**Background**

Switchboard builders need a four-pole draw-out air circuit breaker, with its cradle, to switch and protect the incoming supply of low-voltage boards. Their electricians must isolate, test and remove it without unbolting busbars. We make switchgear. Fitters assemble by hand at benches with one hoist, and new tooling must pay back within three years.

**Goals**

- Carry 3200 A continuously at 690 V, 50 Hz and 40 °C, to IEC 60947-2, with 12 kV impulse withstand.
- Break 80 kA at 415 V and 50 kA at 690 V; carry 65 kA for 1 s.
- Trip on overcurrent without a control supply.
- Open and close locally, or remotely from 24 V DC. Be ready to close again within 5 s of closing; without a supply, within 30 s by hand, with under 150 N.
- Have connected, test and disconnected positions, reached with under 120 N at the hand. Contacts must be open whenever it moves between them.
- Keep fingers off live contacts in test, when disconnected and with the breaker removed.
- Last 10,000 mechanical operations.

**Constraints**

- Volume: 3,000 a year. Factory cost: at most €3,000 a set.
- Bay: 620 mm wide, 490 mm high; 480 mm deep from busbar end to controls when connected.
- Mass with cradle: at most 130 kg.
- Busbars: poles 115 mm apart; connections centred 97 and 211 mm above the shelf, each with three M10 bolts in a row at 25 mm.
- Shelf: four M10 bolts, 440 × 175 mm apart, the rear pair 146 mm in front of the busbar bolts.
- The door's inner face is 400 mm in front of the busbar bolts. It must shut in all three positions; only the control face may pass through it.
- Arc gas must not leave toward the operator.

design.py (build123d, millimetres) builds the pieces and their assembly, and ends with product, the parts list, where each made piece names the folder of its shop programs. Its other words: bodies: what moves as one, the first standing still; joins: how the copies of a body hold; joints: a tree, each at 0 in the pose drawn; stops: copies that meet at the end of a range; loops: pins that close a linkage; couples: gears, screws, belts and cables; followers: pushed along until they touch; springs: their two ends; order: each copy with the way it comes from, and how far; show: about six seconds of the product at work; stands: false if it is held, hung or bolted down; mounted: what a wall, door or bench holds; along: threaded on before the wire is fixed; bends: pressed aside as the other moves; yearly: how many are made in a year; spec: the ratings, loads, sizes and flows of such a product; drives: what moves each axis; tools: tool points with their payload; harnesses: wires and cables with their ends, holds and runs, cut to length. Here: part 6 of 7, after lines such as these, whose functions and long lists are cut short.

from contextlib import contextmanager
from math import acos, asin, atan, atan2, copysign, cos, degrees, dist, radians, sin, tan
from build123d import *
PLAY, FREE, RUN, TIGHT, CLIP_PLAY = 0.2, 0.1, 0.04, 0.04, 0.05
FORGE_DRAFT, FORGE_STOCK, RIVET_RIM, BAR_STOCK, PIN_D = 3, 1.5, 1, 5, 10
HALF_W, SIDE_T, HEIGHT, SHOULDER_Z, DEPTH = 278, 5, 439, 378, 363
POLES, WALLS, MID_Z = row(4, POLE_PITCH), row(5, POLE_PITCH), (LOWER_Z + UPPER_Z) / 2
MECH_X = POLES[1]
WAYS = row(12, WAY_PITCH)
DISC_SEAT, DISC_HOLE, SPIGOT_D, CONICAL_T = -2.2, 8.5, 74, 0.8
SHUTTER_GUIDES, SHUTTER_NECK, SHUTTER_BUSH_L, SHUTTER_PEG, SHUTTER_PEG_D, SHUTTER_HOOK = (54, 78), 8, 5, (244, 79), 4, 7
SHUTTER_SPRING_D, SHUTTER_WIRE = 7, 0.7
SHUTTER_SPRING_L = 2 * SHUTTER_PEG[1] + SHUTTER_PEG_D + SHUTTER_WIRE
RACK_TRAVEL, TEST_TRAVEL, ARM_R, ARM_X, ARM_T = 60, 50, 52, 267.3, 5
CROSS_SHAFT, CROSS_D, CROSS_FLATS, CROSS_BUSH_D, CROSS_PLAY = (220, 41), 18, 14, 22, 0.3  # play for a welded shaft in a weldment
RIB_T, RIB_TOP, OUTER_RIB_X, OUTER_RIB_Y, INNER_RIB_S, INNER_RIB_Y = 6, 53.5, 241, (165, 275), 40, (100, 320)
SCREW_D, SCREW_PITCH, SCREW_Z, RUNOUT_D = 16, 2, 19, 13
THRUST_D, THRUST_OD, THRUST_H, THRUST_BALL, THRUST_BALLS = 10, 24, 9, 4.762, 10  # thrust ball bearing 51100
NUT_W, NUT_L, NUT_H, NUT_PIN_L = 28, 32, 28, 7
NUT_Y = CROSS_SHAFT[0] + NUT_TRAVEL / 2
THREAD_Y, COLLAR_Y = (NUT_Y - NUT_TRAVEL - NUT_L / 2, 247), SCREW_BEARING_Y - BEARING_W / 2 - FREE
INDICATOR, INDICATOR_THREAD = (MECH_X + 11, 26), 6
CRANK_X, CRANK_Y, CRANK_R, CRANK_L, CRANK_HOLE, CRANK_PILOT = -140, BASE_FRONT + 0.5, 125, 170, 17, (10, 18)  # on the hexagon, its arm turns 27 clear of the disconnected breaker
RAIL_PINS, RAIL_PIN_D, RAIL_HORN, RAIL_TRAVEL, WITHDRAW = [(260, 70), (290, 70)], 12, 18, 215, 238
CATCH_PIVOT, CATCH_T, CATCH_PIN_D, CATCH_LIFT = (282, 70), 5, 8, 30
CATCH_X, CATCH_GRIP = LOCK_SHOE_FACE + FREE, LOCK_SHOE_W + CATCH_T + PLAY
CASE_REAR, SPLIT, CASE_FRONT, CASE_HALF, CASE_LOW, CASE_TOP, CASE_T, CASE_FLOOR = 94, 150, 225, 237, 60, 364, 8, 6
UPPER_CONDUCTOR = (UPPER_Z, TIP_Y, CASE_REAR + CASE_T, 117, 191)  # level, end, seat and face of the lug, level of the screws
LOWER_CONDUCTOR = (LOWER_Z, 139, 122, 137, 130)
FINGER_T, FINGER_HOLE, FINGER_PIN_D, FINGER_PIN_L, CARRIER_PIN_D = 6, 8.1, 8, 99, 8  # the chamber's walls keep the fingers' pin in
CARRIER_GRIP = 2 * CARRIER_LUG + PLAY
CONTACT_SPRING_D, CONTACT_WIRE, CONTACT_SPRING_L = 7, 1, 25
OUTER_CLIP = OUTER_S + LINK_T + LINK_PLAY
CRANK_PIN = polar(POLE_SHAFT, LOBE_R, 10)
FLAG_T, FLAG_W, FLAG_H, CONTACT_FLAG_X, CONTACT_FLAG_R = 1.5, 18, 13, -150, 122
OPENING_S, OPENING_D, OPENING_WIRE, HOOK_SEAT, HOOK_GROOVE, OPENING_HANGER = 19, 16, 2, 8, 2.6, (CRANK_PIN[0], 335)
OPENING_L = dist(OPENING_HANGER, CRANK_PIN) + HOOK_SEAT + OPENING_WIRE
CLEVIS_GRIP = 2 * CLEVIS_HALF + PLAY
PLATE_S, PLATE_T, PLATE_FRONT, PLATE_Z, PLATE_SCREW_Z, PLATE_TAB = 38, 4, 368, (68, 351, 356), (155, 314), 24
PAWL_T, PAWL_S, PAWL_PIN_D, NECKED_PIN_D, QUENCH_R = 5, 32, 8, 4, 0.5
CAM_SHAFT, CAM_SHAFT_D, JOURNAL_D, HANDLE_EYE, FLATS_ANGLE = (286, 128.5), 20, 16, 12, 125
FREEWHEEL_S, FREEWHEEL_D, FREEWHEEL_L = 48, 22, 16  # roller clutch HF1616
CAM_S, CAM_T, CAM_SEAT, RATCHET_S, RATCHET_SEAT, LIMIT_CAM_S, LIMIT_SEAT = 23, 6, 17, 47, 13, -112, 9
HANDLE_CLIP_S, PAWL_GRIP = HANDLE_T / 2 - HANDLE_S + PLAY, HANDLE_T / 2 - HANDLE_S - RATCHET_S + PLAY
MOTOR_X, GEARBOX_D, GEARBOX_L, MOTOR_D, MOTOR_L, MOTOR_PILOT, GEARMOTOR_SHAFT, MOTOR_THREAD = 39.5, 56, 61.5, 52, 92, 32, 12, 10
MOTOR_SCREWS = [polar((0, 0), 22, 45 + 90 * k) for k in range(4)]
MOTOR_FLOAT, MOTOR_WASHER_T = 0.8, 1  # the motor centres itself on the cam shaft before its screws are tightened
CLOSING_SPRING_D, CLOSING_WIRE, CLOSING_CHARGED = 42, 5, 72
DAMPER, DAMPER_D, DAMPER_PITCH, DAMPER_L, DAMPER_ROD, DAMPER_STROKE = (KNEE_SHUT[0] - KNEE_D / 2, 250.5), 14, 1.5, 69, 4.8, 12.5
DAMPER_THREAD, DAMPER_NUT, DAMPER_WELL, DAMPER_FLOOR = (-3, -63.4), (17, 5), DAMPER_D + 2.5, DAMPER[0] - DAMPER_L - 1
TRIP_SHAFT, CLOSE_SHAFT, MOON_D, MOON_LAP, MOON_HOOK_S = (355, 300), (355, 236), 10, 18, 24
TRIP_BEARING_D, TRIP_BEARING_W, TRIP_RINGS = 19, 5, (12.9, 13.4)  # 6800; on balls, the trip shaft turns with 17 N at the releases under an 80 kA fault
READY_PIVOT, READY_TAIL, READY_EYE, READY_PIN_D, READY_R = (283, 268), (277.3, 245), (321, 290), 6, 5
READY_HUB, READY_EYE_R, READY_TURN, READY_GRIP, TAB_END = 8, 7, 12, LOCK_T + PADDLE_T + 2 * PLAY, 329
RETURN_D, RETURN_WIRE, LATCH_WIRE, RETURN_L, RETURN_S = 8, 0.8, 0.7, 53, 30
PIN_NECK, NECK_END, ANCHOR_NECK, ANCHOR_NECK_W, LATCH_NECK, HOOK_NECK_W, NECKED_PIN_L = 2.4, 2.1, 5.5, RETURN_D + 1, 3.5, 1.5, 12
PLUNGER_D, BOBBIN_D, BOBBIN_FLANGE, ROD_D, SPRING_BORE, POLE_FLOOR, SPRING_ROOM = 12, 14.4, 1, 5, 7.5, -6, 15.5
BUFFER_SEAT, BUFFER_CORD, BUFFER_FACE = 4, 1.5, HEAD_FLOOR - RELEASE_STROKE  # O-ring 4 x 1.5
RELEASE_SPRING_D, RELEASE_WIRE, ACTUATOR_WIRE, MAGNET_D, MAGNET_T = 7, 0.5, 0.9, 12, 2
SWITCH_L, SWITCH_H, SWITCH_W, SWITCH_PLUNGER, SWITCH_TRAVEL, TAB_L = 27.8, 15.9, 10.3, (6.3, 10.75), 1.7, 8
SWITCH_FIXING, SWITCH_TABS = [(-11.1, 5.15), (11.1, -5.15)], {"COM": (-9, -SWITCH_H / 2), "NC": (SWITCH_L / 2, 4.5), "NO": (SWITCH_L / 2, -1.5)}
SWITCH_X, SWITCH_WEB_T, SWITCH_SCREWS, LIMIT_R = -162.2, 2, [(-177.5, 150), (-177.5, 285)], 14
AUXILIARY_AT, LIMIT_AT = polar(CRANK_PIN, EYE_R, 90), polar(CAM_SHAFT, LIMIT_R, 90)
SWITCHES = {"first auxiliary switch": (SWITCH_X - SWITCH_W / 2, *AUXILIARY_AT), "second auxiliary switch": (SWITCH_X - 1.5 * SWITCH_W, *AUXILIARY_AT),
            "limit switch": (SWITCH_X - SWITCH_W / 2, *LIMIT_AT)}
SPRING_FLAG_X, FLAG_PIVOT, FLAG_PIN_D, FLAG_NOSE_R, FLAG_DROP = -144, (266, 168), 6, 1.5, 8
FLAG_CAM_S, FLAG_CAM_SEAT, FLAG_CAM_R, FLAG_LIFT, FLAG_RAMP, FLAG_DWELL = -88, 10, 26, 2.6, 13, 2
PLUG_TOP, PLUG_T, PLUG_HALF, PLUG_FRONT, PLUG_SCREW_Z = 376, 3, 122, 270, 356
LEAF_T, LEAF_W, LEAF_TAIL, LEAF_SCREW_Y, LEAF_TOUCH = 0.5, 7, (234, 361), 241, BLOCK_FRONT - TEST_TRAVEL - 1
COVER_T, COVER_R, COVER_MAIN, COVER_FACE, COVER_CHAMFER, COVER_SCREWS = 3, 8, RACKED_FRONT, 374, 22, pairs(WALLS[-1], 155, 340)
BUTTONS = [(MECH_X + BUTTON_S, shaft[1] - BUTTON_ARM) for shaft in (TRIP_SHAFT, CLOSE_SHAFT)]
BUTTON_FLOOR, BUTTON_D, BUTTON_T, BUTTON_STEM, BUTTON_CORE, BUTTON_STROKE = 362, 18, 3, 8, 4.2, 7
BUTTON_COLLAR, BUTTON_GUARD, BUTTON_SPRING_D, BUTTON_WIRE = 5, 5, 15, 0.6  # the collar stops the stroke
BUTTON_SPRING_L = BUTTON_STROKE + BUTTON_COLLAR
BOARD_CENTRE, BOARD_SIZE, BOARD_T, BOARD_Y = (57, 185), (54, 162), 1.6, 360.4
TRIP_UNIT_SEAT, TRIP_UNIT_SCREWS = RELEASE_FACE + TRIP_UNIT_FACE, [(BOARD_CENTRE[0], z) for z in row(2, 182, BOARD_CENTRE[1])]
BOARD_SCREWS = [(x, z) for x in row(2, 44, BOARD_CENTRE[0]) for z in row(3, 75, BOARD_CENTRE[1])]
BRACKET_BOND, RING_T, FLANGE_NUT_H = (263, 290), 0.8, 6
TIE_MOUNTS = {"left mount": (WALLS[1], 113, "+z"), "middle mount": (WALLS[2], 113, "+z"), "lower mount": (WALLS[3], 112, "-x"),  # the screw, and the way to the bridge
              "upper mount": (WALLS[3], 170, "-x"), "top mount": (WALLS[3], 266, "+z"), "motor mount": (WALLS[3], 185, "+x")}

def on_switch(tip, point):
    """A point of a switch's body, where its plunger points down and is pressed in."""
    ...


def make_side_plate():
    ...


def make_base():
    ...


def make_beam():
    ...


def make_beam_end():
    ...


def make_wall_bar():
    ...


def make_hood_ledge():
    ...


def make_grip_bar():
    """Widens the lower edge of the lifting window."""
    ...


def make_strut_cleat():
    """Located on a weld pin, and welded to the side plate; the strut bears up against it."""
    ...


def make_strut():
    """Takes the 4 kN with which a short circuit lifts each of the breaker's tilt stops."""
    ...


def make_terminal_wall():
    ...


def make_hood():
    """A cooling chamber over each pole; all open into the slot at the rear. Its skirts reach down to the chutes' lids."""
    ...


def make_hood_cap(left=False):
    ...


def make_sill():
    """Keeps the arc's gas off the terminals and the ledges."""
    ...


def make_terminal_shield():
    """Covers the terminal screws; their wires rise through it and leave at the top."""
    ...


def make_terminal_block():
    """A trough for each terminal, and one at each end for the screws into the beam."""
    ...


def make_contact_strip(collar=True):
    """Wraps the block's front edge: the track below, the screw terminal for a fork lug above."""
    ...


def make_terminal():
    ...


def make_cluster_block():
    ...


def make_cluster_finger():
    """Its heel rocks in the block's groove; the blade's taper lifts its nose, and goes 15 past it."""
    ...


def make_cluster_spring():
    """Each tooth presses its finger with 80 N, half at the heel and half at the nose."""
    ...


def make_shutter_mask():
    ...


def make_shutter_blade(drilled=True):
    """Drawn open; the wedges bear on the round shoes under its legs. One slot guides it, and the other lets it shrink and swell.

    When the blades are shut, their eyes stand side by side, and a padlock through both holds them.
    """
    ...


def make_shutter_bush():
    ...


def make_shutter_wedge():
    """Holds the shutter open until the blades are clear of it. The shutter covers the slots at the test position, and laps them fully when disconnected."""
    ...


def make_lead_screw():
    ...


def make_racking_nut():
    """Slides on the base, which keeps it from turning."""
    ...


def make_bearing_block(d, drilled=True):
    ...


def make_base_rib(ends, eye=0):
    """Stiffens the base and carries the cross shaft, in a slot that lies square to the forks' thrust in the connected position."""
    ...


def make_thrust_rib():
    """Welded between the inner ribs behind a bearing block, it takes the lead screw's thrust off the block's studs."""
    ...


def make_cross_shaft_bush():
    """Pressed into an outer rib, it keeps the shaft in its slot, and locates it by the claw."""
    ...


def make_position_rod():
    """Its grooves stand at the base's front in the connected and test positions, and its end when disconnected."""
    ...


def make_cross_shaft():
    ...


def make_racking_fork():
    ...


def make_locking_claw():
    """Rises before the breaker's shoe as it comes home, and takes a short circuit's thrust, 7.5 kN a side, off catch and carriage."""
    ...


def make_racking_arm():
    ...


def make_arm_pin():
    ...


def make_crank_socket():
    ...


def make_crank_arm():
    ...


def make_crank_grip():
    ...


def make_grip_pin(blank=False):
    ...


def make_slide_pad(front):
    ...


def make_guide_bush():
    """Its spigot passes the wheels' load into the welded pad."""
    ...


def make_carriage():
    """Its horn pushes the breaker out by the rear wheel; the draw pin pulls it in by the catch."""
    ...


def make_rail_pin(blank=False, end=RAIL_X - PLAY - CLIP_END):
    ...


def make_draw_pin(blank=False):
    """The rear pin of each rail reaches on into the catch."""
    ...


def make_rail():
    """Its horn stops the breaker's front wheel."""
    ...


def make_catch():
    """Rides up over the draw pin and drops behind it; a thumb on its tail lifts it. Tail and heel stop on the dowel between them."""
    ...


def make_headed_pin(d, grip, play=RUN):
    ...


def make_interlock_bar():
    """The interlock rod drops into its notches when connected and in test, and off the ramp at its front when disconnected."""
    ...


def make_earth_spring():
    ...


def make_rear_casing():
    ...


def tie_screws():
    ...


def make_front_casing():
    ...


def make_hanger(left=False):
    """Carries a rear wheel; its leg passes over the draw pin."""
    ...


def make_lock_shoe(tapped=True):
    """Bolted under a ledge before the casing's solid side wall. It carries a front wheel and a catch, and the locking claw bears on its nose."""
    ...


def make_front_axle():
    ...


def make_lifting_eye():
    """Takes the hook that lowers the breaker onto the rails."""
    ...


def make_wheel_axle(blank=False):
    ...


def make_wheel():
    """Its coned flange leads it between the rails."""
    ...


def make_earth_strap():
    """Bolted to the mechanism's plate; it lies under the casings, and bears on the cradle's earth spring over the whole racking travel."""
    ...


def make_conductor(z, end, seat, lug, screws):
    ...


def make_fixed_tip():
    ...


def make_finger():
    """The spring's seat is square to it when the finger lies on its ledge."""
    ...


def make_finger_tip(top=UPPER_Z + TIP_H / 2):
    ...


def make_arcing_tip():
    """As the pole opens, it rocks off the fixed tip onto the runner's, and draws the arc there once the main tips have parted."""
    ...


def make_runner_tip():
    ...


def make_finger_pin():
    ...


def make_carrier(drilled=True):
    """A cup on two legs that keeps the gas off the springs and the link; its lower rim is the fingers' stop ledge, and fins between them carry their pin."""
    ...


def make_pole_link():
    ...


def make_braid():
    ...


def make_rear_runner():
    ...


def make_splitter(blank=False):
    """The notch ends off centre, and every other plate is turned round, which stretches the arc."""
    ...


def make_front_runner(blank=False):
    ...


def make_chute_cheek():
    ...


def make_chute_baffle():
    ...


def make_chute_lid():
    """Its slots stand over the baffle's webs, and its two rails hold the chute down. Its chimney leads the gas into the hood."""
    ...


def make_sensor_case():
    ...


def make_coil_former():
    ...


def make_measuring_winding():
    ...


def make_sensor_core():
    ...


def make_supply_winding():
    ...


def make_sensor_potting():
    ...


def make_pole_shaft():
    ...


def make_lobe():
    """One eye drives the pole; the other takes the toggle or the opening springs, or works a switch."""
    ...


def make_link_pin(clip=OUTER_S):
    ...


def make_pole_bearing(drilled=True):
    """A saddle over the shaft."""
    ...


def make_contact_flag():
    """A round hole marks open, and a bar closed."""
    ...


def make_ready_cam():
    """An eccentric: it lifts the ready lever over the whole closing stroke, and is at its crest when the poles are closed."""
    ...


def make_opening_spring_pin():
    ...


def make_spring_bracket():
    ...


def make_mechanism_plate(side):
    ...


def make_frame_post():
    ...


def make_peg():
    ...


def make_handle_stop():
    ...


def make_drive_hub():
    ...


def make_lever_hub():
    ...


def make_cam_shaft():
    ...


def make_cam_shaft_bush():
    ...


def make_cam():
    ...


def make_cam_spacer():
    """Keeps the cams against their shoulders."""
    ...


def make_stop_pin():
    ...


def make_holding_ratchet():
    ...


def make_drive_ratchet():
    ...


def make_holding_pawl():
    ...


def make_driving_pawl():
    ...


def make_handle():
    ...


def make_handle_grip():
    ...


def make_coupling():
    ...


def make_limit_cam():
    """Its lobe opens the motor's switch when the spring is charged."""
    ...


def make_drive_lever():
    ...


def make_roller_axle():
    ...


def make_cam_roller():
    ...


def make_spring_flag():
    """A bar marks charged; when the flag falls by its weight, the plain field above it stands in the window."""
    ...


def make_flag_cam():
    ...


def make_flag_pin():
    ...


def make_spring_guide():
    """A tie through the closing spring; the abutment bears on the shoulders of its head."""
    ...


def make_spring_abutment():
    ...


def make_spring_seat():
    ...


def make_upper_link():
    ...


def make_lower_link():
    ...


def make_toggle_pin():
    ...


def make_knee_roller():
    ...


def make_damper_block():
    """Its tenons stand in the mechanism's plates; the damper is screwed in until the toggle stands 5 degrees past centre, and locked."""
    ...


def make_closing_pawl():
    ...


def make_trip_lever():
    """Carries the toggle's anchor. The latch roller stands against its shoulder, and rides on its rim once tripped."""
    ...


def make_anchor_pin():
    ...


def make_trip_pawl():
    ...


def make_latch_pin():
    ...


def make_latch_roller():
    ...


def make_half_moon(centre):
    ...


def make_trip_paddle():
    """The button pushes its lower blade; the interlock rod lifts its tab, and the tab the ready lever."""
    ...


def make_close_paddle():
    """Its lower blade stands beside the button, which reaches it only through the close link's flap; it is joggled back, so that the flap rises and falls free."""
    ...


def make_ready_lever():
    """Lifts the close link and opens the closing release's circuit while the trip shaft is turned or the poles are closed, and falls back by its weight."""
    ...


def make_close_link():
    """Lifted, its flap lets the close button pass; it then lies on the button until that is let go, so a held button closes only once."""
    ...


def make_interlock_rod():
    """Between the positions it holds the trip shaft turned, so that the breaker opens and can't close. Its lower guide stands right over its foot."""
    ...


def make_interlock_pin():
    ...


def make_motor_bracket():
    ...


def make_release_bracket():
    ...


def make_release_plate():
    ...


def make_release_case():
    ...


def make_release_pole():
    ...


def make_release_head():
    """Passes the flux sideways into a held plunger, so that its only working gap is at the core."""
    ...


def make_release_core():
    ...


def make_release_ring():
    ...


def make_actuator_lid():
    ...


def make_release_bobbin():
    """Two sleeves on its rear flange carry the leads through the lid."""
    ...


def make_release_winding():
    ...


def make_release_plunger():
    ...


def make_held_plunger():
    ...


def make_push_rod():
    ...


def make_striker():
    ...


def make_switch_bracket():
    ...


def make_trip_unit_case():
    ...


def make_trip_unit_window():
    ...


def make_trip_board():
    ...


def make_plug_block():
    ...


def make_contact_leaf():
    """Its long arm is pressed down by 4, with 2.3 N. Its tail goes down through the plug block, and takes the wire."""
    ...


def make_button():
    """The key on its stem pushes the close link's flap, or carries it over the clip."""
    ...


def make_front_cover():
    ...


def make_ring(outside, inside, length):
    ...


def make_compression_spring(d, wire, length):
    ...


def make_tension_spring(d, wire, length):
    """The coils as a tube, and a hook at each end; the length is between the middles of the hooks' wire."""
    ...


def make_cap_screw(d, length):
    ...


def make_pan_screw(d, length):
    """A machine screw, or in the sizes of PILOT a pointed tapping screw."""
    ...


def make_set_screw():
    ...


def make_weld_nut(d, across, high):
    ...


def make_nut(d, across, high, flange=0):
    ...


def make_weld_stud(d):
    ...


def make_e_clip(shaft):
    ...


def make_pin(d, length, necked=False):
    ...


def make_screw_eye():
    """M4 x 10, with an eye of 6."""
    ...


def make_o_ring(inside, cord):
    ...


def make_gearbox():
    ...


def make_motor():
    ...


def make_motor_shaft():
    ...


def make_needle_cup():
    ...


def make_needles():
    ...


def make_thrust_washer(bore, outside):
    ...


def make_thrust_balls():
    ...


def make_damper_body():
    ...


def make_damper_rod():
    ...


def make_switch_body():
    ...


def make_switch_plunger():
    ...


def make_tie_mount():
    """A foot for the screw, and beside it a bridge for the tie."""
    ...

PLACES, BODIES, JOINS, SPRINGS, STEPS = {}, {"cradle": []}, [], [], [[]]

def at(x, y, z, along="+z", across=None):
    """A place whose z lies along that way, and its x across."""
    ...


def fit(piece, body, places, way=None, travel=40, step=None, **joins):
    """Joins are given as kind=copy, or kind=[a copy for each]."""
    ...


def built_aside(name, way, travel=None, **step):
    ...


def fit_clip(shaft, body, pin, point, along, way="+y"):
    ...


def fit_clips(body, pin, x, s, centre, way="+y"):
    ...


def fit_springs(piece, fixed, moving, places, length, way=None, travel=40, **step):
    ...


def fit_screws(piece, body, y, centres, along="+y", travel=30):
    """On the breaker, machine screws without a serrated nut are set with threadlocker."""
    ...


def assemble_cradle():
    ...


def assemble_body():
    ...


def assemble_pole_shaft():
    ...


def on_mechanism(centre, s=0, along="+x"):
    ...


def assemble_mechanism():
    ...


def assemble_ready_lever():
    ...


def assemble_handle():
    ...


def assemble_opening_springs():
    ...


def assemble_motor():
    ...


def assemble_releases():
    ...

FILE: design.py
def assemble_switches():
    fit("Flag cam", "cam shaft", Pos(MECH_X + FLAG_CAM_S, *CAM_SHAFT), "-x", press="Cam shaft-1")
    fit_clip(HANDLE_EYE, "cam shaft", "Cam shaft-1", (MECH_X + FLAG_CAM_S - FREE, *CAM_SHAFT), "-x")
    with built_aside("switches", None, path=[(0, 40, 0), (-90, 0, 0)]):
        pin = fit("Flag pin", "breaker", at(SWITCH_X + SWITCH_WEB_T, *FLAG_PIVOT, "+x"), "+x", weld=fit("Switch bracket", "breaker", Pos()))
        for body, (x, *tip) in SWITCHES.items():
            place = at(x + SWITCH_W / 2, *on_switch(tip, (0, 0)), "-x")
            fit("Switch body", "breaker", place, "-x")
            fit("Switch plunger", body, place * Pos(0, -SWITCH_TRAVEL), "with")
        for screw, count, tip in (("Pan screw M3x25", 2, AUXILIARY_AT), ("Pan screw M3x16", 1, LIMIT_AT)):
            fit(screw, "breaker", [at(SWITCH_X - count * SWITCH_W, *on_switch(tip, hole), "-x") for hole in SWITCH_FIXING], "-x")
            fit("Nut M3", "breaker", [at(SWITCH_X + SWITCH_WEB_T, *on_switch(tip, hole), "+x") for hole in SWITCH_FIXING], "+x")
    fit_screws("Tapping screw 6.3x19", "breaker", CASE_FRONT + SWITCH_WEB_T, SWITCH_SCREWS)
    fit("Limit cam", "cam shaft", Pos(MECH_X + LIMIT_CAM_S, *CAM_SHAFT), "-x", press="Cam shaft-1")
    fit("Spring flag", "spring flag", Pos(SPRING_FLAG_X), step={"path": [(5, 0, 0), (0, 130, 0)]})
    fit_clip(FLAG_PIN_D, "breaker", pin, (SPRING_FLAG_X + FLAG_T + FREE, *FLAG_PIVOT), "+x")


def assemble_controls():
    with built_aside("control plug", "+z", 40):
        fit("Control plug block", "breaker", Pos())
        fit("Contact leaf", "breaker", [Pos(MECH_X + s) for s in WAYS], "+z")
        fit("Tapping screw 2.9x9.5", "breaker", [Pos(MECH_X + s, LEAF_SCREW_Y, PLUG_TOP + LEAF_T) for s in WAYS], "+z")
    fit_screws("Tapping screw 4.2x19", "breaker", CASE_FRONT + PLUG_T, [(x, PLUG_SCREW_Z) for x in WALLS[1:3]])
    fit("Pan screw M4x8", "breaker", at(MOTOR_X + RING_T, *BRACKET_BOND, "+x"), "+x", 70)
    with built_aside("trip unit", "+y", 60):
        fit("Trip unit window", "breaker", Pos(), "+y", glue=fit("Trip unit case", "breaker", Pos()))
        fit("Trip board", "breaker", at(BOARD_CENTRE[0], BOARD_Y, BOARD_CENTRE[1], "+y", "-x"), "-y", 60)
        fit_screws("Tapping screw 2.9x9.5", "breaker", BOARD_Y, BOARD_SCREWS, "-y", 50)
    fit_screws("Pan screw M4x8", "breaker", TRIP_UNIT_SEAT, TRIP_UNIT_SCREWS, travel=60)
    with built_aside("front cover", "+y", 160):
        fit("Front cover", "breaker", Pos())
        for body, (x, z) in zip(("open button", "close button"), BUTTONS):
            fit_springs("Button spring", "breaker", body, [at(x, BUTTON_FLOOR + COVER_T, z, "+y")], BUTTON_SPRING_L, "+y")
            fit_clip(BUTTON_STEM, body, fit("Push button", body, at(x, 0, z, "+y"), "+y"), (x, BUTTON_FLOOR, z), "-y", "+x")
    fit_screws("Tapping screw 4.2x19", "breaker", CASE_FRONT + COVER_T, COVER_SCREWS)


def assemble_breaker():
    assemble_body()
    fit("Tie mount", "breaker", [at(x, CASE_FRONT, z, "+y", way) for x, z, way in TIE_MOUNTS.values()], "+y")
    fit_screws("Tapping screw 4.2x16", "breaker", CASE_FRONT + 2, tie_screws())
    assemble_pole_shaft()
    with built_aside("mechanism", "+y", 170):
        assemble_mechanism()
    for x in WALLS[1:3]:
        fit_screws("Tapping screw 6.3x25", "breaker", CASE_FRONT + PLATE_T, [(x, z) for z in PLATE_SCREW_Z])
    fit_clips("pole shaft", fit("Toggle pin", "pole shaft", on_mechanism(CRANK_PIN), "+x", 70), MECH_X, OUTER_CLIP, CRANK_PIN)
    assemble_ready_lever()
    assemble_handle()
    assemble_motor()
    assemble_releases()
    assemble_opening_springs()
    assemble_switches()
    assemble_controls()


def assemble_all():
    assemble_cradle()
    way_out = [(0, WITHDRAW, 0), (0, 0, RAIL_HORN), (0, RACK_TRAVEL, 0), (0, 0, HEIGHT)]  # along the rails and over their horns
    with built_aside("breaker", None, path=way_out, aside={f"Rail-{n}": (0, RAIL_TRAVEL, 0) for n in (1, 2)}):
        assemble_breaker()
    with built_aside("crank", "+y", CRANK_L):  # stowed in the base
        socket = fit("Crank socket", "crank", at(CRANK_X, CRANK_Y + BAR_STOCK - CRANK_L, SCREW_Z, "+y"))
        arm, place = fit("Crank arm", "crank", Pos(CRANK_X, CRANK_Y, SCREW_Z), "+y", weld=socket), at(CRANK_X - CRANK_R, CRANK_Y, SCREW_Z, "+y")
        fit("Crank grip", "crank", place, "+y")
        fit("Grip pin", "crank", place, "+y", 50, stake=arm)


def copies(name, piece):
    return [place * piece for place in PLACES[name]]


assemble_all()

if __name__ == "__main__":
    assembly = Compound(children=[
        *copies("Side plate", make_side_plate()),  # Side plate
        *copies("Base", make_base()),  # Base
        *copies("Beam", make_beam()),  # Beam
        *copies("Beam end", make_beam_end()),  # Beam end
        *copies("Wall bar", make_wall_bar()),  # Wall bar
        *copies("Hood ledge", make_hood_ledge()),  # Hood ledge
        *copies("Grip bar", make_grip_bar()),  # Grip bar
        *copies("Strut", make_strut()),  # Strut
        *copies("Strut cleat", make_strut_cleat()),  # Strut cleat
        *copies("Terminal wall", make_terminal_wall()),  # Terminal wall
        *copies("Arc hood", make_hood()),  # Arc hood
        *copies("Hood cap left", make_hood_cap(left=True)),  # Hood cap left
        *copies("Hood cap right", make_hood_cap()),  # Hood cap right
        *copies("Sill", make_sill()),  # Sill
        *copies("Terminal shield", make_terminal_shield()),  # Terminal shield
        *copies("Control terminal block", make_terminal_block()),  # Control terminal block
        *copies("Contact strip", make_contact_strip()),  # Contact strip
        *copies("Terminal", make_terminal()),  # Terminal
        *copies("Cluster block", make_cluster_block()),  # Cluster block
        *copies("Cluster finger", make_cluster_finger()),  # Cluster finger
        *copies("Cluster spring", make_cluster_spring()),  # Cluster spring
        *copies("Shutter mask", make_shutter_mask()),  # Shutter mask
        *copies("Shutter blade", make_shutter_blade()),  # Shutter blade
        *copies("Shutter bush", make_shutter_bush()),  # Shutter bush
        *copies("Shutter spring", make_tension_spring(SHUTTER_SPRING_D, SHUTTER_WIRE, SHUTTER_SPRING_L)),  # Shutter spring
        *copies("Shutter wedge", make_shutter_wedge()),  # Shutter wedge
        *copies("Lead screw", make_lead_screw()),  # Lead screw
        *copies("Racking nut", make_racking_nut()),  # Racking nut
        *copies("Thrust block", make_bearing_block(THRUST_D + FREE)),  # Thrust block
        *copies("Screw bearing", make_bearing_block(SCREW_D)),  # Screw bearing
        *copies("Inner rib", make_base_rib(INNER_RIB_Y)),  # Inner rib
        *copies("Outer rib", make_base_rib(OUTER_RIB_Y, CROSS_BUSH_D)),  # Outer rib
        *copies("Thrust rib", make_thrust_rib()),  # Thrust rib
        *copies("Cross shaft bush", make_cross_shaft_bush()),  # Cross shaft bush
        *copies("Position rod", make_position_rod()),  # Position rod
        *copies("Cross shaft", make_cross_shaft()),  # Cross shaft
        *copies("Racking fork", make_racking_fork()),  # Racking fork
        *copies("Locking claw", make_locking_claw()),  # Locking claw
        *copies("Racking arm", make_racking_arm()),  # Racking arm
        *copies("Arm pin", make_arm_pin()),  # Arm pin
        *copies("Rear slide pad", make_slide_pad(front=False)),  # Rear slide pad
        *copies("Front slide pad", make_slide_pad(front=True)),  # Front slide pad
        *copies("Guide bush", make_guide_bush()),  # Guide bush
        *copies("Carriage", make_carriage()),  # Carriage
        *copies("Rail pin", make_rail_pin()),  # Rail pin
        *copies("Draw pin", make_draw_pin()),  # Draw pin
        *copies("Rail", make_rail()),  # Rail
        *copies("Catch", make_catch()),  # Catch
        *copies("Catch pin", make_headed_pin(CATCH_PIN_D, CATCH_GRIP, FREE)),  # Catch pin
        *copies("Interlock bar", make_interlock_bar()),  # Interlock bar
        *copies("Earth spring", make_earth_spring()),  # Earth spring
        *copies("Crank socket", make_crank_socket()),  # Crank socket
        *copies("Crank arm", make_crank_arm()),  # Crank arm
        *copies("Crank grip", make_crank_grip()),  # Crank grip
        *copies("Grip pin", make_grip_pin()),  # Grip pin
        *copies("Rear casing", make_rear_casing()),  # Rear casing
        *copies("Front casing", make_front_casing()),  # Front casing
        *copies("Hanger left rear", make_hanger(left=True)),  # Hanger left rear
        *copies("Hanger right rear", make_hanger()),  # Hanger right rear
        *copies("Lock shoe", make_lock_shoe()),  # Lock shoe
        *copies("Lifting eye", make_lifting_eye()),  # Lifting eye
        *copies("Wheel axle", make_wheel_axle()),  # Wheel axle
        *copies("Front axle", make_front_axle()),  # Front axle
        *copies("Wheel", make_wheel()),  # Wheel
        *copies("Earth strap", make_earth_strap()),  # Earth strap
        *copies("Upper conductor", make_conductor(*UPPER_CONDUCTOR)),  # Upper conductor
        *copies("Lower conductor", make_conductor(*LOWER_CONDUCTOR)),  # Lower conductor
        *copies("Fixed tip", make_fixed_tip()),  # Fixed tip
        *copies("Contact finger", make_finger()),  # Contact finger
        *copies("Finger tip", make_finger_tip()),  # Finger tip
        *copies("Arcing tip", make_arcing_tip()),  # Arcing tip
        *copies("Runner tip", make_runner_tip()),  # Runner tip
        *copies("Contact spring", make_compression_spring(CONTACT_SPRING_D, CONTACT_WIRE, CONTACT_SPRING_L)),  # Contact spring
        *copies("Finger pin", make_finger_pin()),  # Finger pin
        *copies("Contact carrier", make_carrier()),  # Contact carrier
        *copies("Pole link", make_pole_link()),  # Pole link
        *copies("Carrier pin", make_headed_pin(CARRIER_PIN_D, CARRIER_GRIP)),  # Carrier pin
        *copies("Rear runner", make_rear_runner()),  # Rear runner
        *copies("Front runner", make_front_runner()),  # Front runner
        *copies("Splitter", make_splitter()),  # Splitter
        *copies("Chute cheek", make_chute_cheek()),  # Chute cheek
        *copies("Chute baffle", make_chute_baffle()),  # Chute baffle
        *copies("Chute lid", make_chute_lid()),  # Chute lid
        *copies("Sensor case", make_sensor_case()),  # Sensor case
        *copies("Coil former", make_coil_former()),  # Coil former
        *copies("Measuring winding", make_measuring_winding()),  # Measuring winding
        *copies("Sensor core", make_sensor_core()),  # Sensor core
        *copies("Supply winding", make_supply_winding()),  # Supply winding
        *copies("Sensor potting", make_sensor_potting()),  # Sensor potting
        *copies("Pole shaft", make_pole_shaft()),  # Pole shaft
        *copies("Lobe", make_lobe()),  # Lobe
        *copies("Link pin", make_link_pin()),  # Link pin
        *copies("Pole shaft bearing", make_pole_bearing()),  # Pole shaft bearing
        *copies("Contact flag", make_contact_flag()),  # Contact flag
        *copies("Opening spring pin", make_opening_spring_pin()),  # Opening spring pin
        *copies("Opening spring bracket", make_spring_bracket()),  # Opening spring bracket
        *copies("Spring hanger pin", make_headed_pin(HOOK_SEAT, CLEVIS_GRIP, FREE)),  # Spring hanger pin
        *copies("Opening spring", make_tension_spring(OPENING_D, OPENING_WIRE, OPENING_L)),  # Opening spring
        *copies("Mechanism plate left", make_mechanism_plate(-1)),  # Mechanism plate left
        *copies("Mechanism plate right", make_mechanism_plate(1)),  # Mechanism plate right
        *copies("Frame post", make_frame_post()),  # Frame post
        *copies("Peg", make_peg()),  # Peg
        *copies("Handle stop", make_handle_stop()),  # Handle stop
        *copies("Return spring", make_tension_spring(RETURN_D, RETURN_WIRE, RETURN_L)),  # Return spring
        *copies("Latch spring", make_tension_spring(RETURN_D, LATCH_WIRE, RETURN_L)),  # Latch spring
        *copies("Cam shaft", make_cam_shaft()),  # Cam shaft
        *copies("Cam shaft bush", make_cam_shaft_bush()),  # Cam shaft bush
        *copies("Charging cam", make_cam()),  # Charging cam
        *copies("Stop pin", make_stop_pin()),  # Stop pin
        *copies("Cam spacer", make_cam_spacer()),  # Cam spacer
        *copies("Holding ratchet", make_holding_ratchet()),  # Holding ratchet
        *copies("Drive ratchet", make_drive_ratchet()),  # Drive ratchet
        *copies("Holding pawl", make_holding_pawl()),  # Holding pawl
        *copies("Driving pawl", make_driving_pawl()),  # Driving pawl
        *copies("Pawl pin", make_headed_pin(PAWL_PIN_D, PAWL_GRIP)),  # Pawl pin
        *copies("Charging handle", make_handle()),  # Charging handle
        *copies("Handle grip", make_handle_grip()),  # Handle grip
        *copies("Closing pawl", make_closing_pawl()),  # Closing pawl
        *copies("Close shaft", make_half_moon(CLOSE_SHAFT)),  # Close shaft
        *copies("Drive lever", make_drive_lever()),  # Drive lever
        *copies("Drive hub", make_drive_hub()),  # Drive hub
        *copies("Roller axle", make_roller_axle()),  # Roller axle
        *copies("Cam roller", make_cam_roller()),  # Cam roller
        *copies("Spring flag", make_spring_flag()),  # Spring flag
        *copies("Flag cam", make_flag_cam()),  # Flag cam
        *copies("Flag pin", make_flag_pin()),  # Flag pin
        *copies("Spring guide", make_spring_guide()),  # Spring guide
        *copies("Spring abutment", make_spring_abutment()),  # Spring abutment
        *copies("Spring seat", make_spring_seat()),  # Spring seat
        *copies("Closing spring", make_compression_spring(CLOSING_SPRING_D, CLOSING_WIRE, CLOSING_CHARGED)),  # Closing spring
        *copies("Upper link", make_upper_link()),  # Upper link
        *copies("Lower link", make_lower_link()),  # Lower link
        *copies("Toggle pin", make_toggle_pin()),  # Toggle pin
        *copies("Knee roller", make_knee_roller()),  # Knee roller
        *copies("Damper block", make_damper_block()),  # Damper block
        *copies("Anchor pin", make_anchor_pin()),  # Anchor pin
        *copies("Trip lever", make_trip_lever()),  # Trip lever
        *copies("Lever hub", make_lever_hub()),  # Lever hub
        *copies("Trip pawl", make_trip_pawl()),  # Trip pawl
        *copies("Latch pin", make_latch_pin()),  # Latch pin
        *copies("Latch roller", make_latch_roller()),  # Latch roller
        *copies("Trip shaft", make_half_moon(TRIP_SHAFT)),  # Trip shaft
        *copies("Trip paddle", make_trip_paddle()),  # Trip paddle
        *copies("Close paddle", make_close_paddle()),  # Close paddle
        *copies("Ready cam", make_ready_cam()),  # Ready cam
        *copies("Ready lever", make_ready_lever()),  # Ready lever
        *copies("Ready pin", make_headed_pin(READY_PIN_D, READY_GRIP)),  # Ready pin
        *copies("Close link", make_close_link()),  # Close link
        *copies("Interlock rod", make_interlock_rod()),  # Interlock rod
        *copies("Interlock pin", make_interlock_pin()),  # Interlock pin
        *copies("Motor bracket", make_motor_bracket()),  # Motor bracket
        *copies("Release bracket", make_release_bracket()),  # Release bracket
        *copies("Coupling", make_coupling()),  # Coupling
        *copies("Release plate", make_release_plate()),  # Release plate
        *copies("Release case", make_release_case()),  # Release case
        *copies("Release pole", make_release_pole()),  # Release pole
        *copies("Release head", make_release_head()),  # Release head
        *copies("Release core", make_release_core()),  # Release core
        *copies("Release ring", make_release_ring()),  # Release ring
        *copies("Actuator lid", make_actuator_lid()),  # Actuator lid
        *copies("Release bobbin", make_release_bobbin()),  # Release bobbin
        *copies("Release winding", make_release_winding()),  # Release winding
        *copies("Release plunger", make_release_plunger()),  # Release plunger
        *copies("Held plunger", make_held_plunger()),  # Held plunger
        *copies("Push rod", make_push_rod()),  # Push rod
        *copies("Striker", make_striker()),  # Striker
        *copies("Release spring", make_compression_spring(RELEASE_SPRING_D, RELEASE_WIRE, SPRING_ROOM)),  # Release spring
        *copies("Actuator spring", make_compression_spring(RELEASE_SPRING_D, ACTUATOR_WIRE, SPRING_ROOM)),  # Actuator spring
        *copies("Switch bracket", make_switch_bracket()),  # Switch bracket
        *copies("Limit cam", make_limit_cam()),  # Limit cam
        *copies("Trip unit case", make_trip_unit_case()),  # Trip unit case
        *copies("Trip unit window", make_trip_unit_window()),  # Trip unit window
        *copies("Trip board", make_trip_board()),  # Trip board
        *copies("Control plug block", make_plug_block()),  # Control plug block
        *copies("Contact leaf", make_contact_leaf()),  # Contact leaf
        *copies("Push button", make_button()),  # Push button
        *copies("Button spring", make_compression_spring(BUTTON_SPRING_D, BUTTON_WIRE, BUTTON_SPRING_L)),  # Button spring
        *copies("Front cover", make_front_cover()),  # Front cover
        *copies("Motor gearbox", make_gearbox()),  # Motor gearbox
        *copies("Motor", make_motor()),  # Motor
        *copies("Motor shaft", make_motor_shaft()),  # Motor shaft
        *copies("Freewheel", make_ring(FREEWHEEL_D, JOURNAL_D, FREEWHEEL_L)),  # Freewheel
        *copies("Needle bearing cup", make_needle_cup()),  # Needle bearing cup
        *copies("Needle bearing needles", make_needles()),  # Needle bearing needles
        *copies("Thrust bearing housing washer", make_thrust_washer(THRUST_D + 1, THRUST_OD)),  # Thrust bearing housing washer
        *copies("Thrust bearing balls", make_thrust_balls()),  # Thrust bearing balls
        *copies("Thrust bearing shaft washer", make_thrust_washer(THRUST_D, THRUST_OD - PLAY)),  # Thrust bearing shaft washer
        *copies("Trip bearing inner ring", make_ring(TRIP_RINGS[0], MOON_D, TRIP_BEARING_W)),  # Trip bearing inner ring
        *copies("Trip bearing outer ring", make_ring(TRIP_BEARING_D, TRIP_RINGS[1], TRIP_BEARING_W)),  # Trip bearing outer ring
        *copies("Damper body", make_damper_body()),  # Damper body
        *copies("Damper rod", make_damper_rod()),  # Damper rod
        *copies("Damper nut", make_nut(DAMPER_D, *DAMPER_NUT)),  # Damper nut
        *copies("Switch body", make_switch_body()),  # Switch body
        *copies("Switch plunger", make_switch_plunger()),  # Switch plunger
        *copies("Holding magnet", make_pin(MAGNET_D, MAGNET_T)),  # Holding magnet
        *copies("Buffer ring", make_o_ring(BUFFER_SEAT, BUFFER_CORD)),  # Buffer ring
        *copies("Braid", make_braid()),  # Braid
        *copies("Tie mount", make_tie_mount()),  # Tie mount
        *copies("Weld stud M6", make_weld_stud(6)),  # Weld stud M6
        *copies("Weld stud M8", make_weld_stud(8)),  # Weld stud M8
        *copies("Weld pin 6", make_weld_stud(6)),  # Weld pin 6
        *copies("Earth stud", make_pin(8, 20)),  # Earth stud
        *copies("Flange nut M6", make_nut(6, 10, 6, flange=14)),  # Flange nut M6
        *copies("Flange nut M8", make_nut(8, 13, 8, 17.9)),  # Flange nut M8
        *copies("Cap screw M8x20", make_cap_screw(8, 20)),  # Cap screw M8x20
        *copies("Nut M8", make_nut(8, 13, 6.8)),  # Nut M8
        *copies("Nut M3", make_nut(3, 5.5, 2.4)),  # Nut M3
        *copies("Weld nut M4", make_weld_nut(4, 7, 3.5)),  # Weld nut M4
        *copies("Weld nut M5", make_weld_nut(5, 9, 4.2)),  # Weld nut M5
        *copies("Thin nut M10", make_nut(10, 16, 5)),  # Thin nut M10
        *copies("Washer M5", make_ring(10, 5.3, MOTOR_WASHER_T)),  # Washer M5
        *copies("Washer M6", make_ring(12, 6.4, 1.6)),  # Washer M6
        *copies("Washer M8", make_ring(16, 8.4, 1.6)),  # Washer M8
        *copies("Conical washer M8", make_ring(13, 8.4, CONICAL_T)),  # Conical washer M8
        *copies("Push-on washer", make_ring(9, SHUTTER_PEG_D, 0.8)),  # Push-on washer
        *copies("Set screw M6x10", make_set_screw()),  # Set screw M6x10
        *copies("Cap screw M5x10", make_cap_screw(5, 10)),  # Cap screw M5x10
        *copies("Cap screw M5x12", make_cap_screw(5, 12)),  # Cap screw M5x12
        *copies("Cap screw M5x30", make_cap_screw(5, 30)),  # Cap screw M5x30
        *copies("Cap screw M6x25", make_cap_screw(6, 25)),  # Cap screw M6x25
        *copies("Cap screw M6x45", make_cap_screw(6, 45)),  # Cap screw M6x45
        *copies("Cap screw M6x150", make_cap_screw(6, 150)),  # Cap screw M6x150
        *copies("Dowel 4x16", make_pin(4, 16)),  # Dowel 4x16
        *copies("Necked pin 4x12", make_pin(NECKED_PIN_D, NECKED_PIN_L, necked=True)),  # Necked pin 4x12
        *copies("Screw eye M4", make_screw_eye()),  # Screw eye M4
        *copies("E-clip 4 mm", make_e_clip(5)),  # E-clip 4 mm
        *copies("E-clip 6 mm", make_e_clip(8)),  # E-clip 6 mm
        *copies("E-clip 8 mm", make_e_clip(10)),  # E-clip 8 mm
        *copies("E-clip 9 mm", make_e_clip(12)),  # E-clip 9 mm
        *copies("Pan screw M3x5", make_pan_screw(3, 5)),  # Pan screw M3x5
        *copies("Pan screw M3x8", make_pan_screw(3, 8)),  # Pan screw M3x8
        *copies("Pan screw M3x16", make_pan_screw(3, 16)),  # Pan screw M3x16
        *copies("Pan screw M3x25", make_pan_screw(3, 25)),  # Pan screw M3x25
        *copies("Pan screw M4x8", make_pan_screw(4, 8)),  # Pan screw M4x8
        *copies("Pan screw M4x10", make_pan_screw(4, 10)),  # Pan screw M4x10
        *copies("Pan screw M4x12", make_pan_screw(4, 12)),  # Pan screw M4x12
        *copies("Tapping screw 2.9x9.5", make_pan_screw(2.9, 9.5)),  # Tapping screw 2.9x9.5

        *copies("Tapping screw 4.2x16", make_pan_screw(4.2, 16)),  # Tapping screw 4.2x16
        *copies("Tapping screw 4.2x19", make_pan_screw(4.2, 19)),  # Tapping screw 4.2x19
        *copies("Tapping screw 6.3x19", make_pan_screw(6.3, 19)),  # Tapping screw 6.3x19
        *copies("Tapping screw 6.3x25", make_pan_screw(6.3, 25)),  # Tapping screw 6.3x25
    ])


# ---- The product
def made(name, material, finish, **more):
    return name, {"folder": name.lower().replace(" ", "_"), "material": material, "finish": finish, **more}


def bought(name, kind, **more):
    return name, {"bought": kind, **more}


def thread(male, d, pitch, start, end):
    return {"male": male, "d": d, "pitch": pitch, "from": start, "to": end}


PIECES = dict([
    made("Side plate", "mild steel S235", "#9c9e94 paint"),
    made("Base", "mild steel S235", "#4a4a47 paint"),
    made("Beam", "steel DC01", "#a9aba0 paint"),
    made("Beam end", "mild steel S235", "#a9aba0 paint"),
    made("Wall bar", "mild steel S235", "#9c9e94 paint"),
    made("Hood ledge", "mild steel S235", "#9c9e94 paint"),
    made("Grip bar", "mild steel S235", "#9c9e94 paint"),
    made("Strut", "structural steel S355", "blackened steel"),
    made("Strut cleat", "mild steel S235", "#9c9e94 paint"),
    made("Terminal wall", "SMC", "#96938a plastic"),
    made("Arc hood", "BMC", "#55504d plastic"),
    made("Hood cap left", "BMC", "#55504d plastic"),
    made("Hood cap right", "BMC", "#55504d plastic"),
    made("Sill", "GPO-3 laminate", "#1c1c1c plastic"),
    made("Terminal shield", "PC-ABS V0", "#6f6a62 plastic"),
    made("Control terminal block", "PBT-GF30 V0", "#6f6a62 plastic"),
    made("Contact strip", "brass C260", "silver"),
    made("Terminal", "copper ETP", "#8f9498 matt silver"),
    made("Cluster block", "copper ETP", "silver"),
    made("Cluster finger", "copper ETP", "silver"),
    made("Cluster spring", "stainless spring steel 301", "stainless steel"),
    made("Shutter mask", "GPO-3 laminate", "#1c1c1c plastic"),
    made("Shutter blade", "PBT-GF30 V0", "#1c1c1c plastic"),
    made("Shutter bush", "PBT-GF30 V0", "#1c1c1c plastic"),
    made("Shutter spring", "spring steel", "zinc steel"),
    made("Shutter wedge", "PA6-GF30 V0", "#1c1c1c plastic"),
    made("Lead screw", "steel C45", "blackened steel", threads=[thread(True, SCREW_D, SCREW_PITCH, *[(0, 0, y) for y in THREAD_Y])]),
    made("Racking nut", "phosphor bronze", "bronze", threads=[
        thread(False, SCREW_D, SCREW_PITCH, (0, -NUT_L / 2, SCREW_Z), (0, NUT_L / 2, SCREW_Z)),
        thread(False, 3, 0.5, *[(INDICATOR[0] - MECH_X, NUT_L / 2 - depth, INDICATOR[1]) for depth in (0, INDICATOR_THREAD + 1)])]),
    made("Thrust block", "sintered steel", "blackened steel"),
    made("Screw bearing", "sintered steel", "blackened steel"),
    made("Inner rib", "mild steel S235", "#4a4a47 paint"),
    made("Outer rib", "mild steel S235", "#4a4a47 paint"),
    made("Thrust rib", "mild steel S235", "#4a4a47 paint"),
    made("Cross shaft bush", "sintered bronze", "bronze"),
    made("Position rod", "cold-heading steel C10C", "zinc steel", threads=[thread(True, 3, 0.5, (0, 0, NUT_Y + NUT_L / 2), (0, 0, NUT_Y + NUT_L / 2 - INDICATOR_THREAD))]),
    made("Cross shaft", "structural steel S355", "zinc steel"),
    made("Racking fork", "structural steel S355", "zinc steel"),
    made("Locking claw", "structural steel S355", "zinc steel"),
    made("Racking arm", "alloy steel 42CrMo4", "blackened steel"),
    made("Arm pin", "case-hardening steel 16MnCr5", "blackened steel"),
    made("Rear slide pad", "mild steel S235", "#9c9e94 paint"),
    made("Front slide pad", "mild steel S235", "#9c9e94 paint"),
    made("Guide bush", "free-cutting steel 11SMnPb30", "zinc steel"),
    made("Carriage", "mild steel S235", "zinc steel"),
    made("Rail pin", "case-hardening steel 16MnCr5", "blackened steel", set=True),
    made("Draw pin", "case-hardening steel 16MnCr5", "blackened steel", set=True),
    made("Rail", "mild steel S235", "zinc steel"),
    made("Catch", "alloy steel 42CrMo4", "blackened steel"),
    made("Catch pin", "cold-heading steel C10C", "zinc steel"),
    made("Interlock bar", "mild steel S235", "#4a4a47 paint"),
    made("Earth spring", "beryllium copper", "silver"),
    made("Crank socket", "mild steel S235", "zinc steel"),
    made("Crank arm", "mild steel S235", "zinc steel"),
    made("Crank grip", "acetal (POM)", "#1c1c1c plastic"),
    made("Grip pin", "mild steel S235", "zinc steel", set=True),
    made("Rear casing", "SMC", "#1c1c1c plastic"),
    made("Front casing", "SMC", "#1c1c1c plastic"),
    made("Hanger left rear", "mild steel S235", "blackened steel"),
    made("Hanger right rear", "mild steel S235", "blackened steel"),
    made("Lock shoe", "structural steel S355", "blackened steel"),
    made("Lifting eye", "mild steel S235", "blackened steel"),
    made("Wheel axle", "cold-heading steel C10C", "blackened steel", set=True),
    made("Front axle", "case-hardening steel 16MnCr5", "blackened steel"),
    made("Wheel", "sintered steel", "blackened steel"),
    made("Earth strap", "copper ETP", "silver"),
    made("Upper conductor", "copper ETP", "silver"),
    made("Lower conductor", "copper ETP", "silver"),
    made("Fixed tip", "silver contact AgSnO2", "silver"),
    made("Contact finger", "copper ETP", "copper"),
    made("Finger tip", "silver contact AgNi", "silver"),
    made("Arcing tip", "tungsten-copper contact", "copper"),
    made("Runner tip", "tungsten-copper contact", "copper"),
    made("Contact spring", "spring steel", "zinc steel"),
    made("Finger pin", "stainless steel 304", "stainless steel"),
    made("Contact carrier", "BMC", "#1c1c1c plastic"),
    made("Pole link", "G10 laminate", "#8fa36b plastic"),
    made("Carrier pin", "stainless steel 304", "stainless steel"),
    made("Rear runner", "steel DC01", "nickel"),
    made("Front runner", "steel DC01", "nickel", set=True),
    made("Splitter", "steel DC01", "nickel", set=True),
    made("Chute cheek", "GPO-3 laminate", "#9a3b30 plastic"),
    made("Chute baffle", "GPO-3 laminate", "#9a3b30 plastic"),
    made("Chute lid", "BMC", "#1c1c1c plastic"),
    made("Sensor case", "PBT-GF30 V0", "#1c1c1c plastic"),
    made("Coil former", "PBT-GF30 V0", "#1c1c1c plastic"),
    made("Measuring winding", "copper winding", "copper"),
    made("Sensor core", "nickel-iron strip", "steel"),
    made("Supply winding", "copper winding", "copper"),
    made("Sensor potting", "cast epoxy", "#1c1c1c plastic"),
    made("Pole shaft", "structural steel S355", "zinc steel"),
    made("Lobe", "mild steel S235", "zinc steel"),
    made("Link pin", "case-hardening steel 16MnCr5", "blackened steel"),
    made("Pole shaft bearing", "sintered bronze", "bronze"),
    made("Contact flag", "steel DC01", "zinc steel"),
    made("Opening spring pin", "case-hardening steel 16MnCr5", "blackened steel"),
    made("Opening spring bracket", "mild steel S235", "zinc steel"),
    made("Spring hanger pin", "cold-heading steel C10C", "zinc steel"),
    made("Opening spring", "spring steel", "zinc steel"),
    made("Mechanism plate left", "mild steel S235", "zinc steel"),
    made("Mechanism plate right", "mild steel S235", "zinc steel"),
    made("Frame post", "alloy steel 42CrMo4", "blackened steel"),
    made("Peg", "cold-heading steel C10C", "zinc steel"),
    made("Handle stop", "cold-heading steel C10C", "zinc steel"),
    made("Return spring", "spring steel", "zinc steel", flexible=True),
    made("Latch spring", "spring steel", "zinc steel", flexible=True),
    made("Cam shaft", "case-hardening steel 16MnCr5", "steel"),
    made("Cam shaft bush", "sintered bronze", "bronze"),
    made("Charging cam", "alloy steel 42CrMo4", "blackened steel"),
    made("Stop pin", "case-hardening steel 16MnCr5", "blackened steel"),
    made("Cam spacer", "free-cutting steel 11SMnPb30", "blackened steel"),
    made("Holding ratchet", "alloy steel 42CrMo4", "blackened steel"),
    made("Drive ratchet", "alloy steel 42CrMo4", "blackened steel"),
    made("Holding pawl", "case-hardening steel 16MnCr5", "blackened steel"),
    made("Driving pawl", "case-hardening steel 16MnCr5", "blackened steel"),
    made("Pawl pin", "case-hardening steel 16MnCr5", "blackened steel"),
    made("Charging handle", "steel C45", "blackened steel"),
    made("Handle grip", "PA6-GF30", "#1c1c1c plastic"),
    made("Closing pawl", "case-hardening steel 16MnCr5", "blackened steel"),
    made("Close shaft", "case-hardening steel 16MnCr5", "steel"),
    made("Drive lever", "case-hardening steel 16MnCr5", "blackened steel"),
    made("Drive hub", "free-cutting steel 11SMnPb30", "blackened steel"),
    made("Roller axle", "case-hardening steel 16MnCr5", "steel"),
    made("Cam roller", "bearing steel 100Cr6", "steel"),
    made("Spring flag", "steel DC01", "zinc steel"),
    made("Flag cam", "mild steel S235", "zinc steel"),
    made("Flag pin", "mild steel S235", "zinc steel"),
    made("Spring guide", "steel C45", "blackened steel"),
    made("Spring abutment", "mild steel S235", "blackened steel"),
    made("Spring seat", "case-hardening steel 16MnCr5", "blackened steel"),
    made("Closing spring", "spring steel", "blackened steel"),
    made("Upper link", "case-hardening steel 16MnCr5", "blackened steel"),
    made("Lower link", "case-hardening steel 16MnCr5", "blackened steel"),
    made("Toggle pin", "case-hardening steel 16MnCr5", "blackened steel"),
    made("Knee roller", "bearing steel 100Cr6", "steel"),
    made("Damper block", "structural steel S355", "blackened steel"),
    made("Anchor pin", "case-hardening steel 16MnCr5", "blackened steel"),
    made("Trip lever", "case-hardening steel 16MnCr5", "blackened steel"),
    made("Lever hub", "free-cutting steel 11SMnPb30", "blackened steel"),
    made("Trip pawl", "case-hardening steel 16MnCr5", "blackened steel"),
    made("Latch pin", "case-hardening steel 16MnCr5", "blackened steel"),
    made("Latch roller", "bearing steel 100Cr6", "steel"),
    made("Trip shaft", "case-hardening steel 16MnCr5", "steel"),
    made("Trip paddle", "steel DC01", "zinc steel"),
    made("Close paddle", "steel DC01", "zinc steel"),
    made("Ready cam", "mild steel S235", "zinc steel"),
    made("Ready lever", "mild steel S235", "zinc steel"),
    made("Ready pin", "cold-heading steel C10C", "zinc steel"),
    made("Close link", "steel DC01", "zinc steel"),
    made("Interlock rod", "mild steel S235", "zinc steel"),
    made("Interlock pin", "free-cutting steel 11SMnPb30", "zinc steel"),
    made("Motor bracket", "mild steel S235", "zinc steel"),
    made("Release bracket", "mild steel S235", "zinc steel"),
    made("Coupling", "free-cutting steel 11SMnPb30", "blackened steel"),
    made("Release plate", "mild steel S235", "zinc steel"),
    made("Release case", "mild steel S235", "zinc steel"),
    made("Release pole", "free-cutting steel 11SMnPb30", "zinc steel"),
    made("Release head", "free-cutting steel 11SMnPb30", "zinc steel"),
    made("Release core", "free-cutting steel 11SMnPb30", "nickel"),
    made("Release ring", "free-cutting steel 11SMnPb30", "zinc steel"),
    made("Actuator lid", "free-cutting steel 11SMnPb30", "zinc steel"),
    made("Release bobbin", "PBT-GF30 V0", "#1c1c1c plastic"),
    made("Release winding", "copper winding", "copper"),
    made("Release plunger", "free-cutting steel 11SMnPb30", "nickel"),
    made("Held plunger", "free-cutting steel 11SMnPb30", "nickel"),
    made("Push rod", "stainless steel 304", "stainless steel"),
    made("Striker", "stainless steel 304", "stainless steel"),
    made("Release spring", "spring steel", "zinc steel"),
    made("Actuator spring", "spring steel", "zinc steel"),
    made("Switch bracket", "steel DC01", "zinc steel"),
    made("Limit cam", "mild steel S235", "zinc steel"),
    made("Trip unit case", "PC-ABS V0", "#55504d plastic"),
    made("Trip unit window", "PC", "clear"),
    made("Trip board", "FR4", "green plastic"),
    made("Control plug block", "PBT-GF30 V0", "#1c1c1c plastic"),
    made("Contact leaf", "phosphor bronze", "silver", flexible=True),
    made("Push button", "PC-ABS V0", "grey plastic"),
    made("Button spring", "spring steel", "zinc steel"),
    made("Front cover", "PC-ABS V0", "#1c1c1c plastic"),
    bought("Motor gearbox", "planetary gear motor 56 mm, 24 V, 30 rpm, 10 N m", material="steel and zinc", grams=800, finish="steel", threads=[thread(False, 5, 0.8, (*p, 0), (*p, -MOTOR_THREAD)) for p in MOTOR_SCREWS]),
    bought("Motor", "planetary gear motor 56 mm, 24 V, 30 rpm, 10 N m", material="zinc steel", grams=900, finish="grey zinc steel"),
    bought("Motor shaft", "planetary gear motor 56 mm, 24 V, 30 rpm, 10 N m", material="steel C45", grams=35, finish="steel"),
    bought("Freewheel", "drawn cup roller clutch HF1616, 16 x 22 x 16", material="bearing steel 100Cr6", grams=14, finish="zinc steel"),
    bought("Needle bearing cup", "drawn cup needle bearing HK1010, 10 x 14 x 10", material="case-hardened sheet steel", grams=2.25, finish="bright steel"),
    bought("Needle bearing needles", "drawn cup needle bearing HK1010, 10 x 14 x 10", material="bearing steel 100Cr6", grams=1.84, finish="bright steel"),
    bought("Thrust bearing housing washer", "thrust ball bearing 51100, 10 x 24 x 9", material="bearing steel 100Cr6", grams=7.4, finish="ground steel"),
    bought("Thrust bearing balls", "thrust ball bearing 51100, 10 x 24 x 9", material="bearing steel 100Cr6 balls in a pressed steel cage", grams=5, finish="bright steel"),
    bought("Thrust bearing shaft washer", "thrust ball bearing 51100, 10 x 24 x 9", material="bearing steel 100Cr6", grams=7.6, finish="ground steel"),
    bought("Trip bearing inner ring", "BEARING 6800"),
    bought("Trip bearing outer ring", "BEARING 6800"),
    bought("Damper body", "hydraulic shock absorber M14 x 1.5 with integral stop, no button, stroke 12.5, 20 N m", material="steel", grams=57, finish="blackened steel",
           threads=[thread(True, DAMPER_D, DAMPER_PITCH, *[(0, 0, z) for z in DAMPER_THREAD])]),
    bought("Damper rod", "hydraulic shock absorber M14 x 1.5 with integral stop, no button, stroke 12.5, 20 N m", material="hardened steel", grams=3.1, finish="chrome"),
    bought("Damper nut", "lock nut M14 x 1.5 for a shock absorber, 17 across flats", material="mild steel S235", grams=4, finish="blackened steel",
           threads=[thread(False, DAMPER_D, DAMPER_PITCH, (0, 0, 0), (0, 0, DAMPER_NUT[1]))]),
    bought("Switch body", "snap-action microswitch V3, plunger, light force 0.5 N, 10 A 250 V, tabs 4.8", material="PBT-GF30", grams=6.1, finish="#1c1c1c plastic"),
    bought("Switch plunger", "snap-action microswitch V3, plunger, light force 0.5 N, 10 A 250 V, tabs 4.8", material="PBT-GF30", grams=0.1, finish="red plastic"),
    bought("Holding magnet", "nickel-plated NdFeB disc magnet 12 x 2, grade N42SH", material="magnet NdFeB", grams=1.7, finish="nickel"),
    bought("Buffer ring", "ORING 4x1.5"),
    bought("Braid", "flexible copper braid 185 mm2, press-welded ends", material="copper", grams=145, finish="copper"),
    bought("Tie mount", "screw-on cable tie mount 18 x 10 for a 4 mm screw", material="PA6", grams=0.9, finish="white plastic"),
    bought("Weld stud M6", "weld stud M6 x 16, ISO 13918 PT, steel 4.8, copper plated", material="mild steel S235", grams=3.1, finish="zinc steel", threads=[thread(True, 6, 1, (0, 0, 2), (0, 0, 16))]),
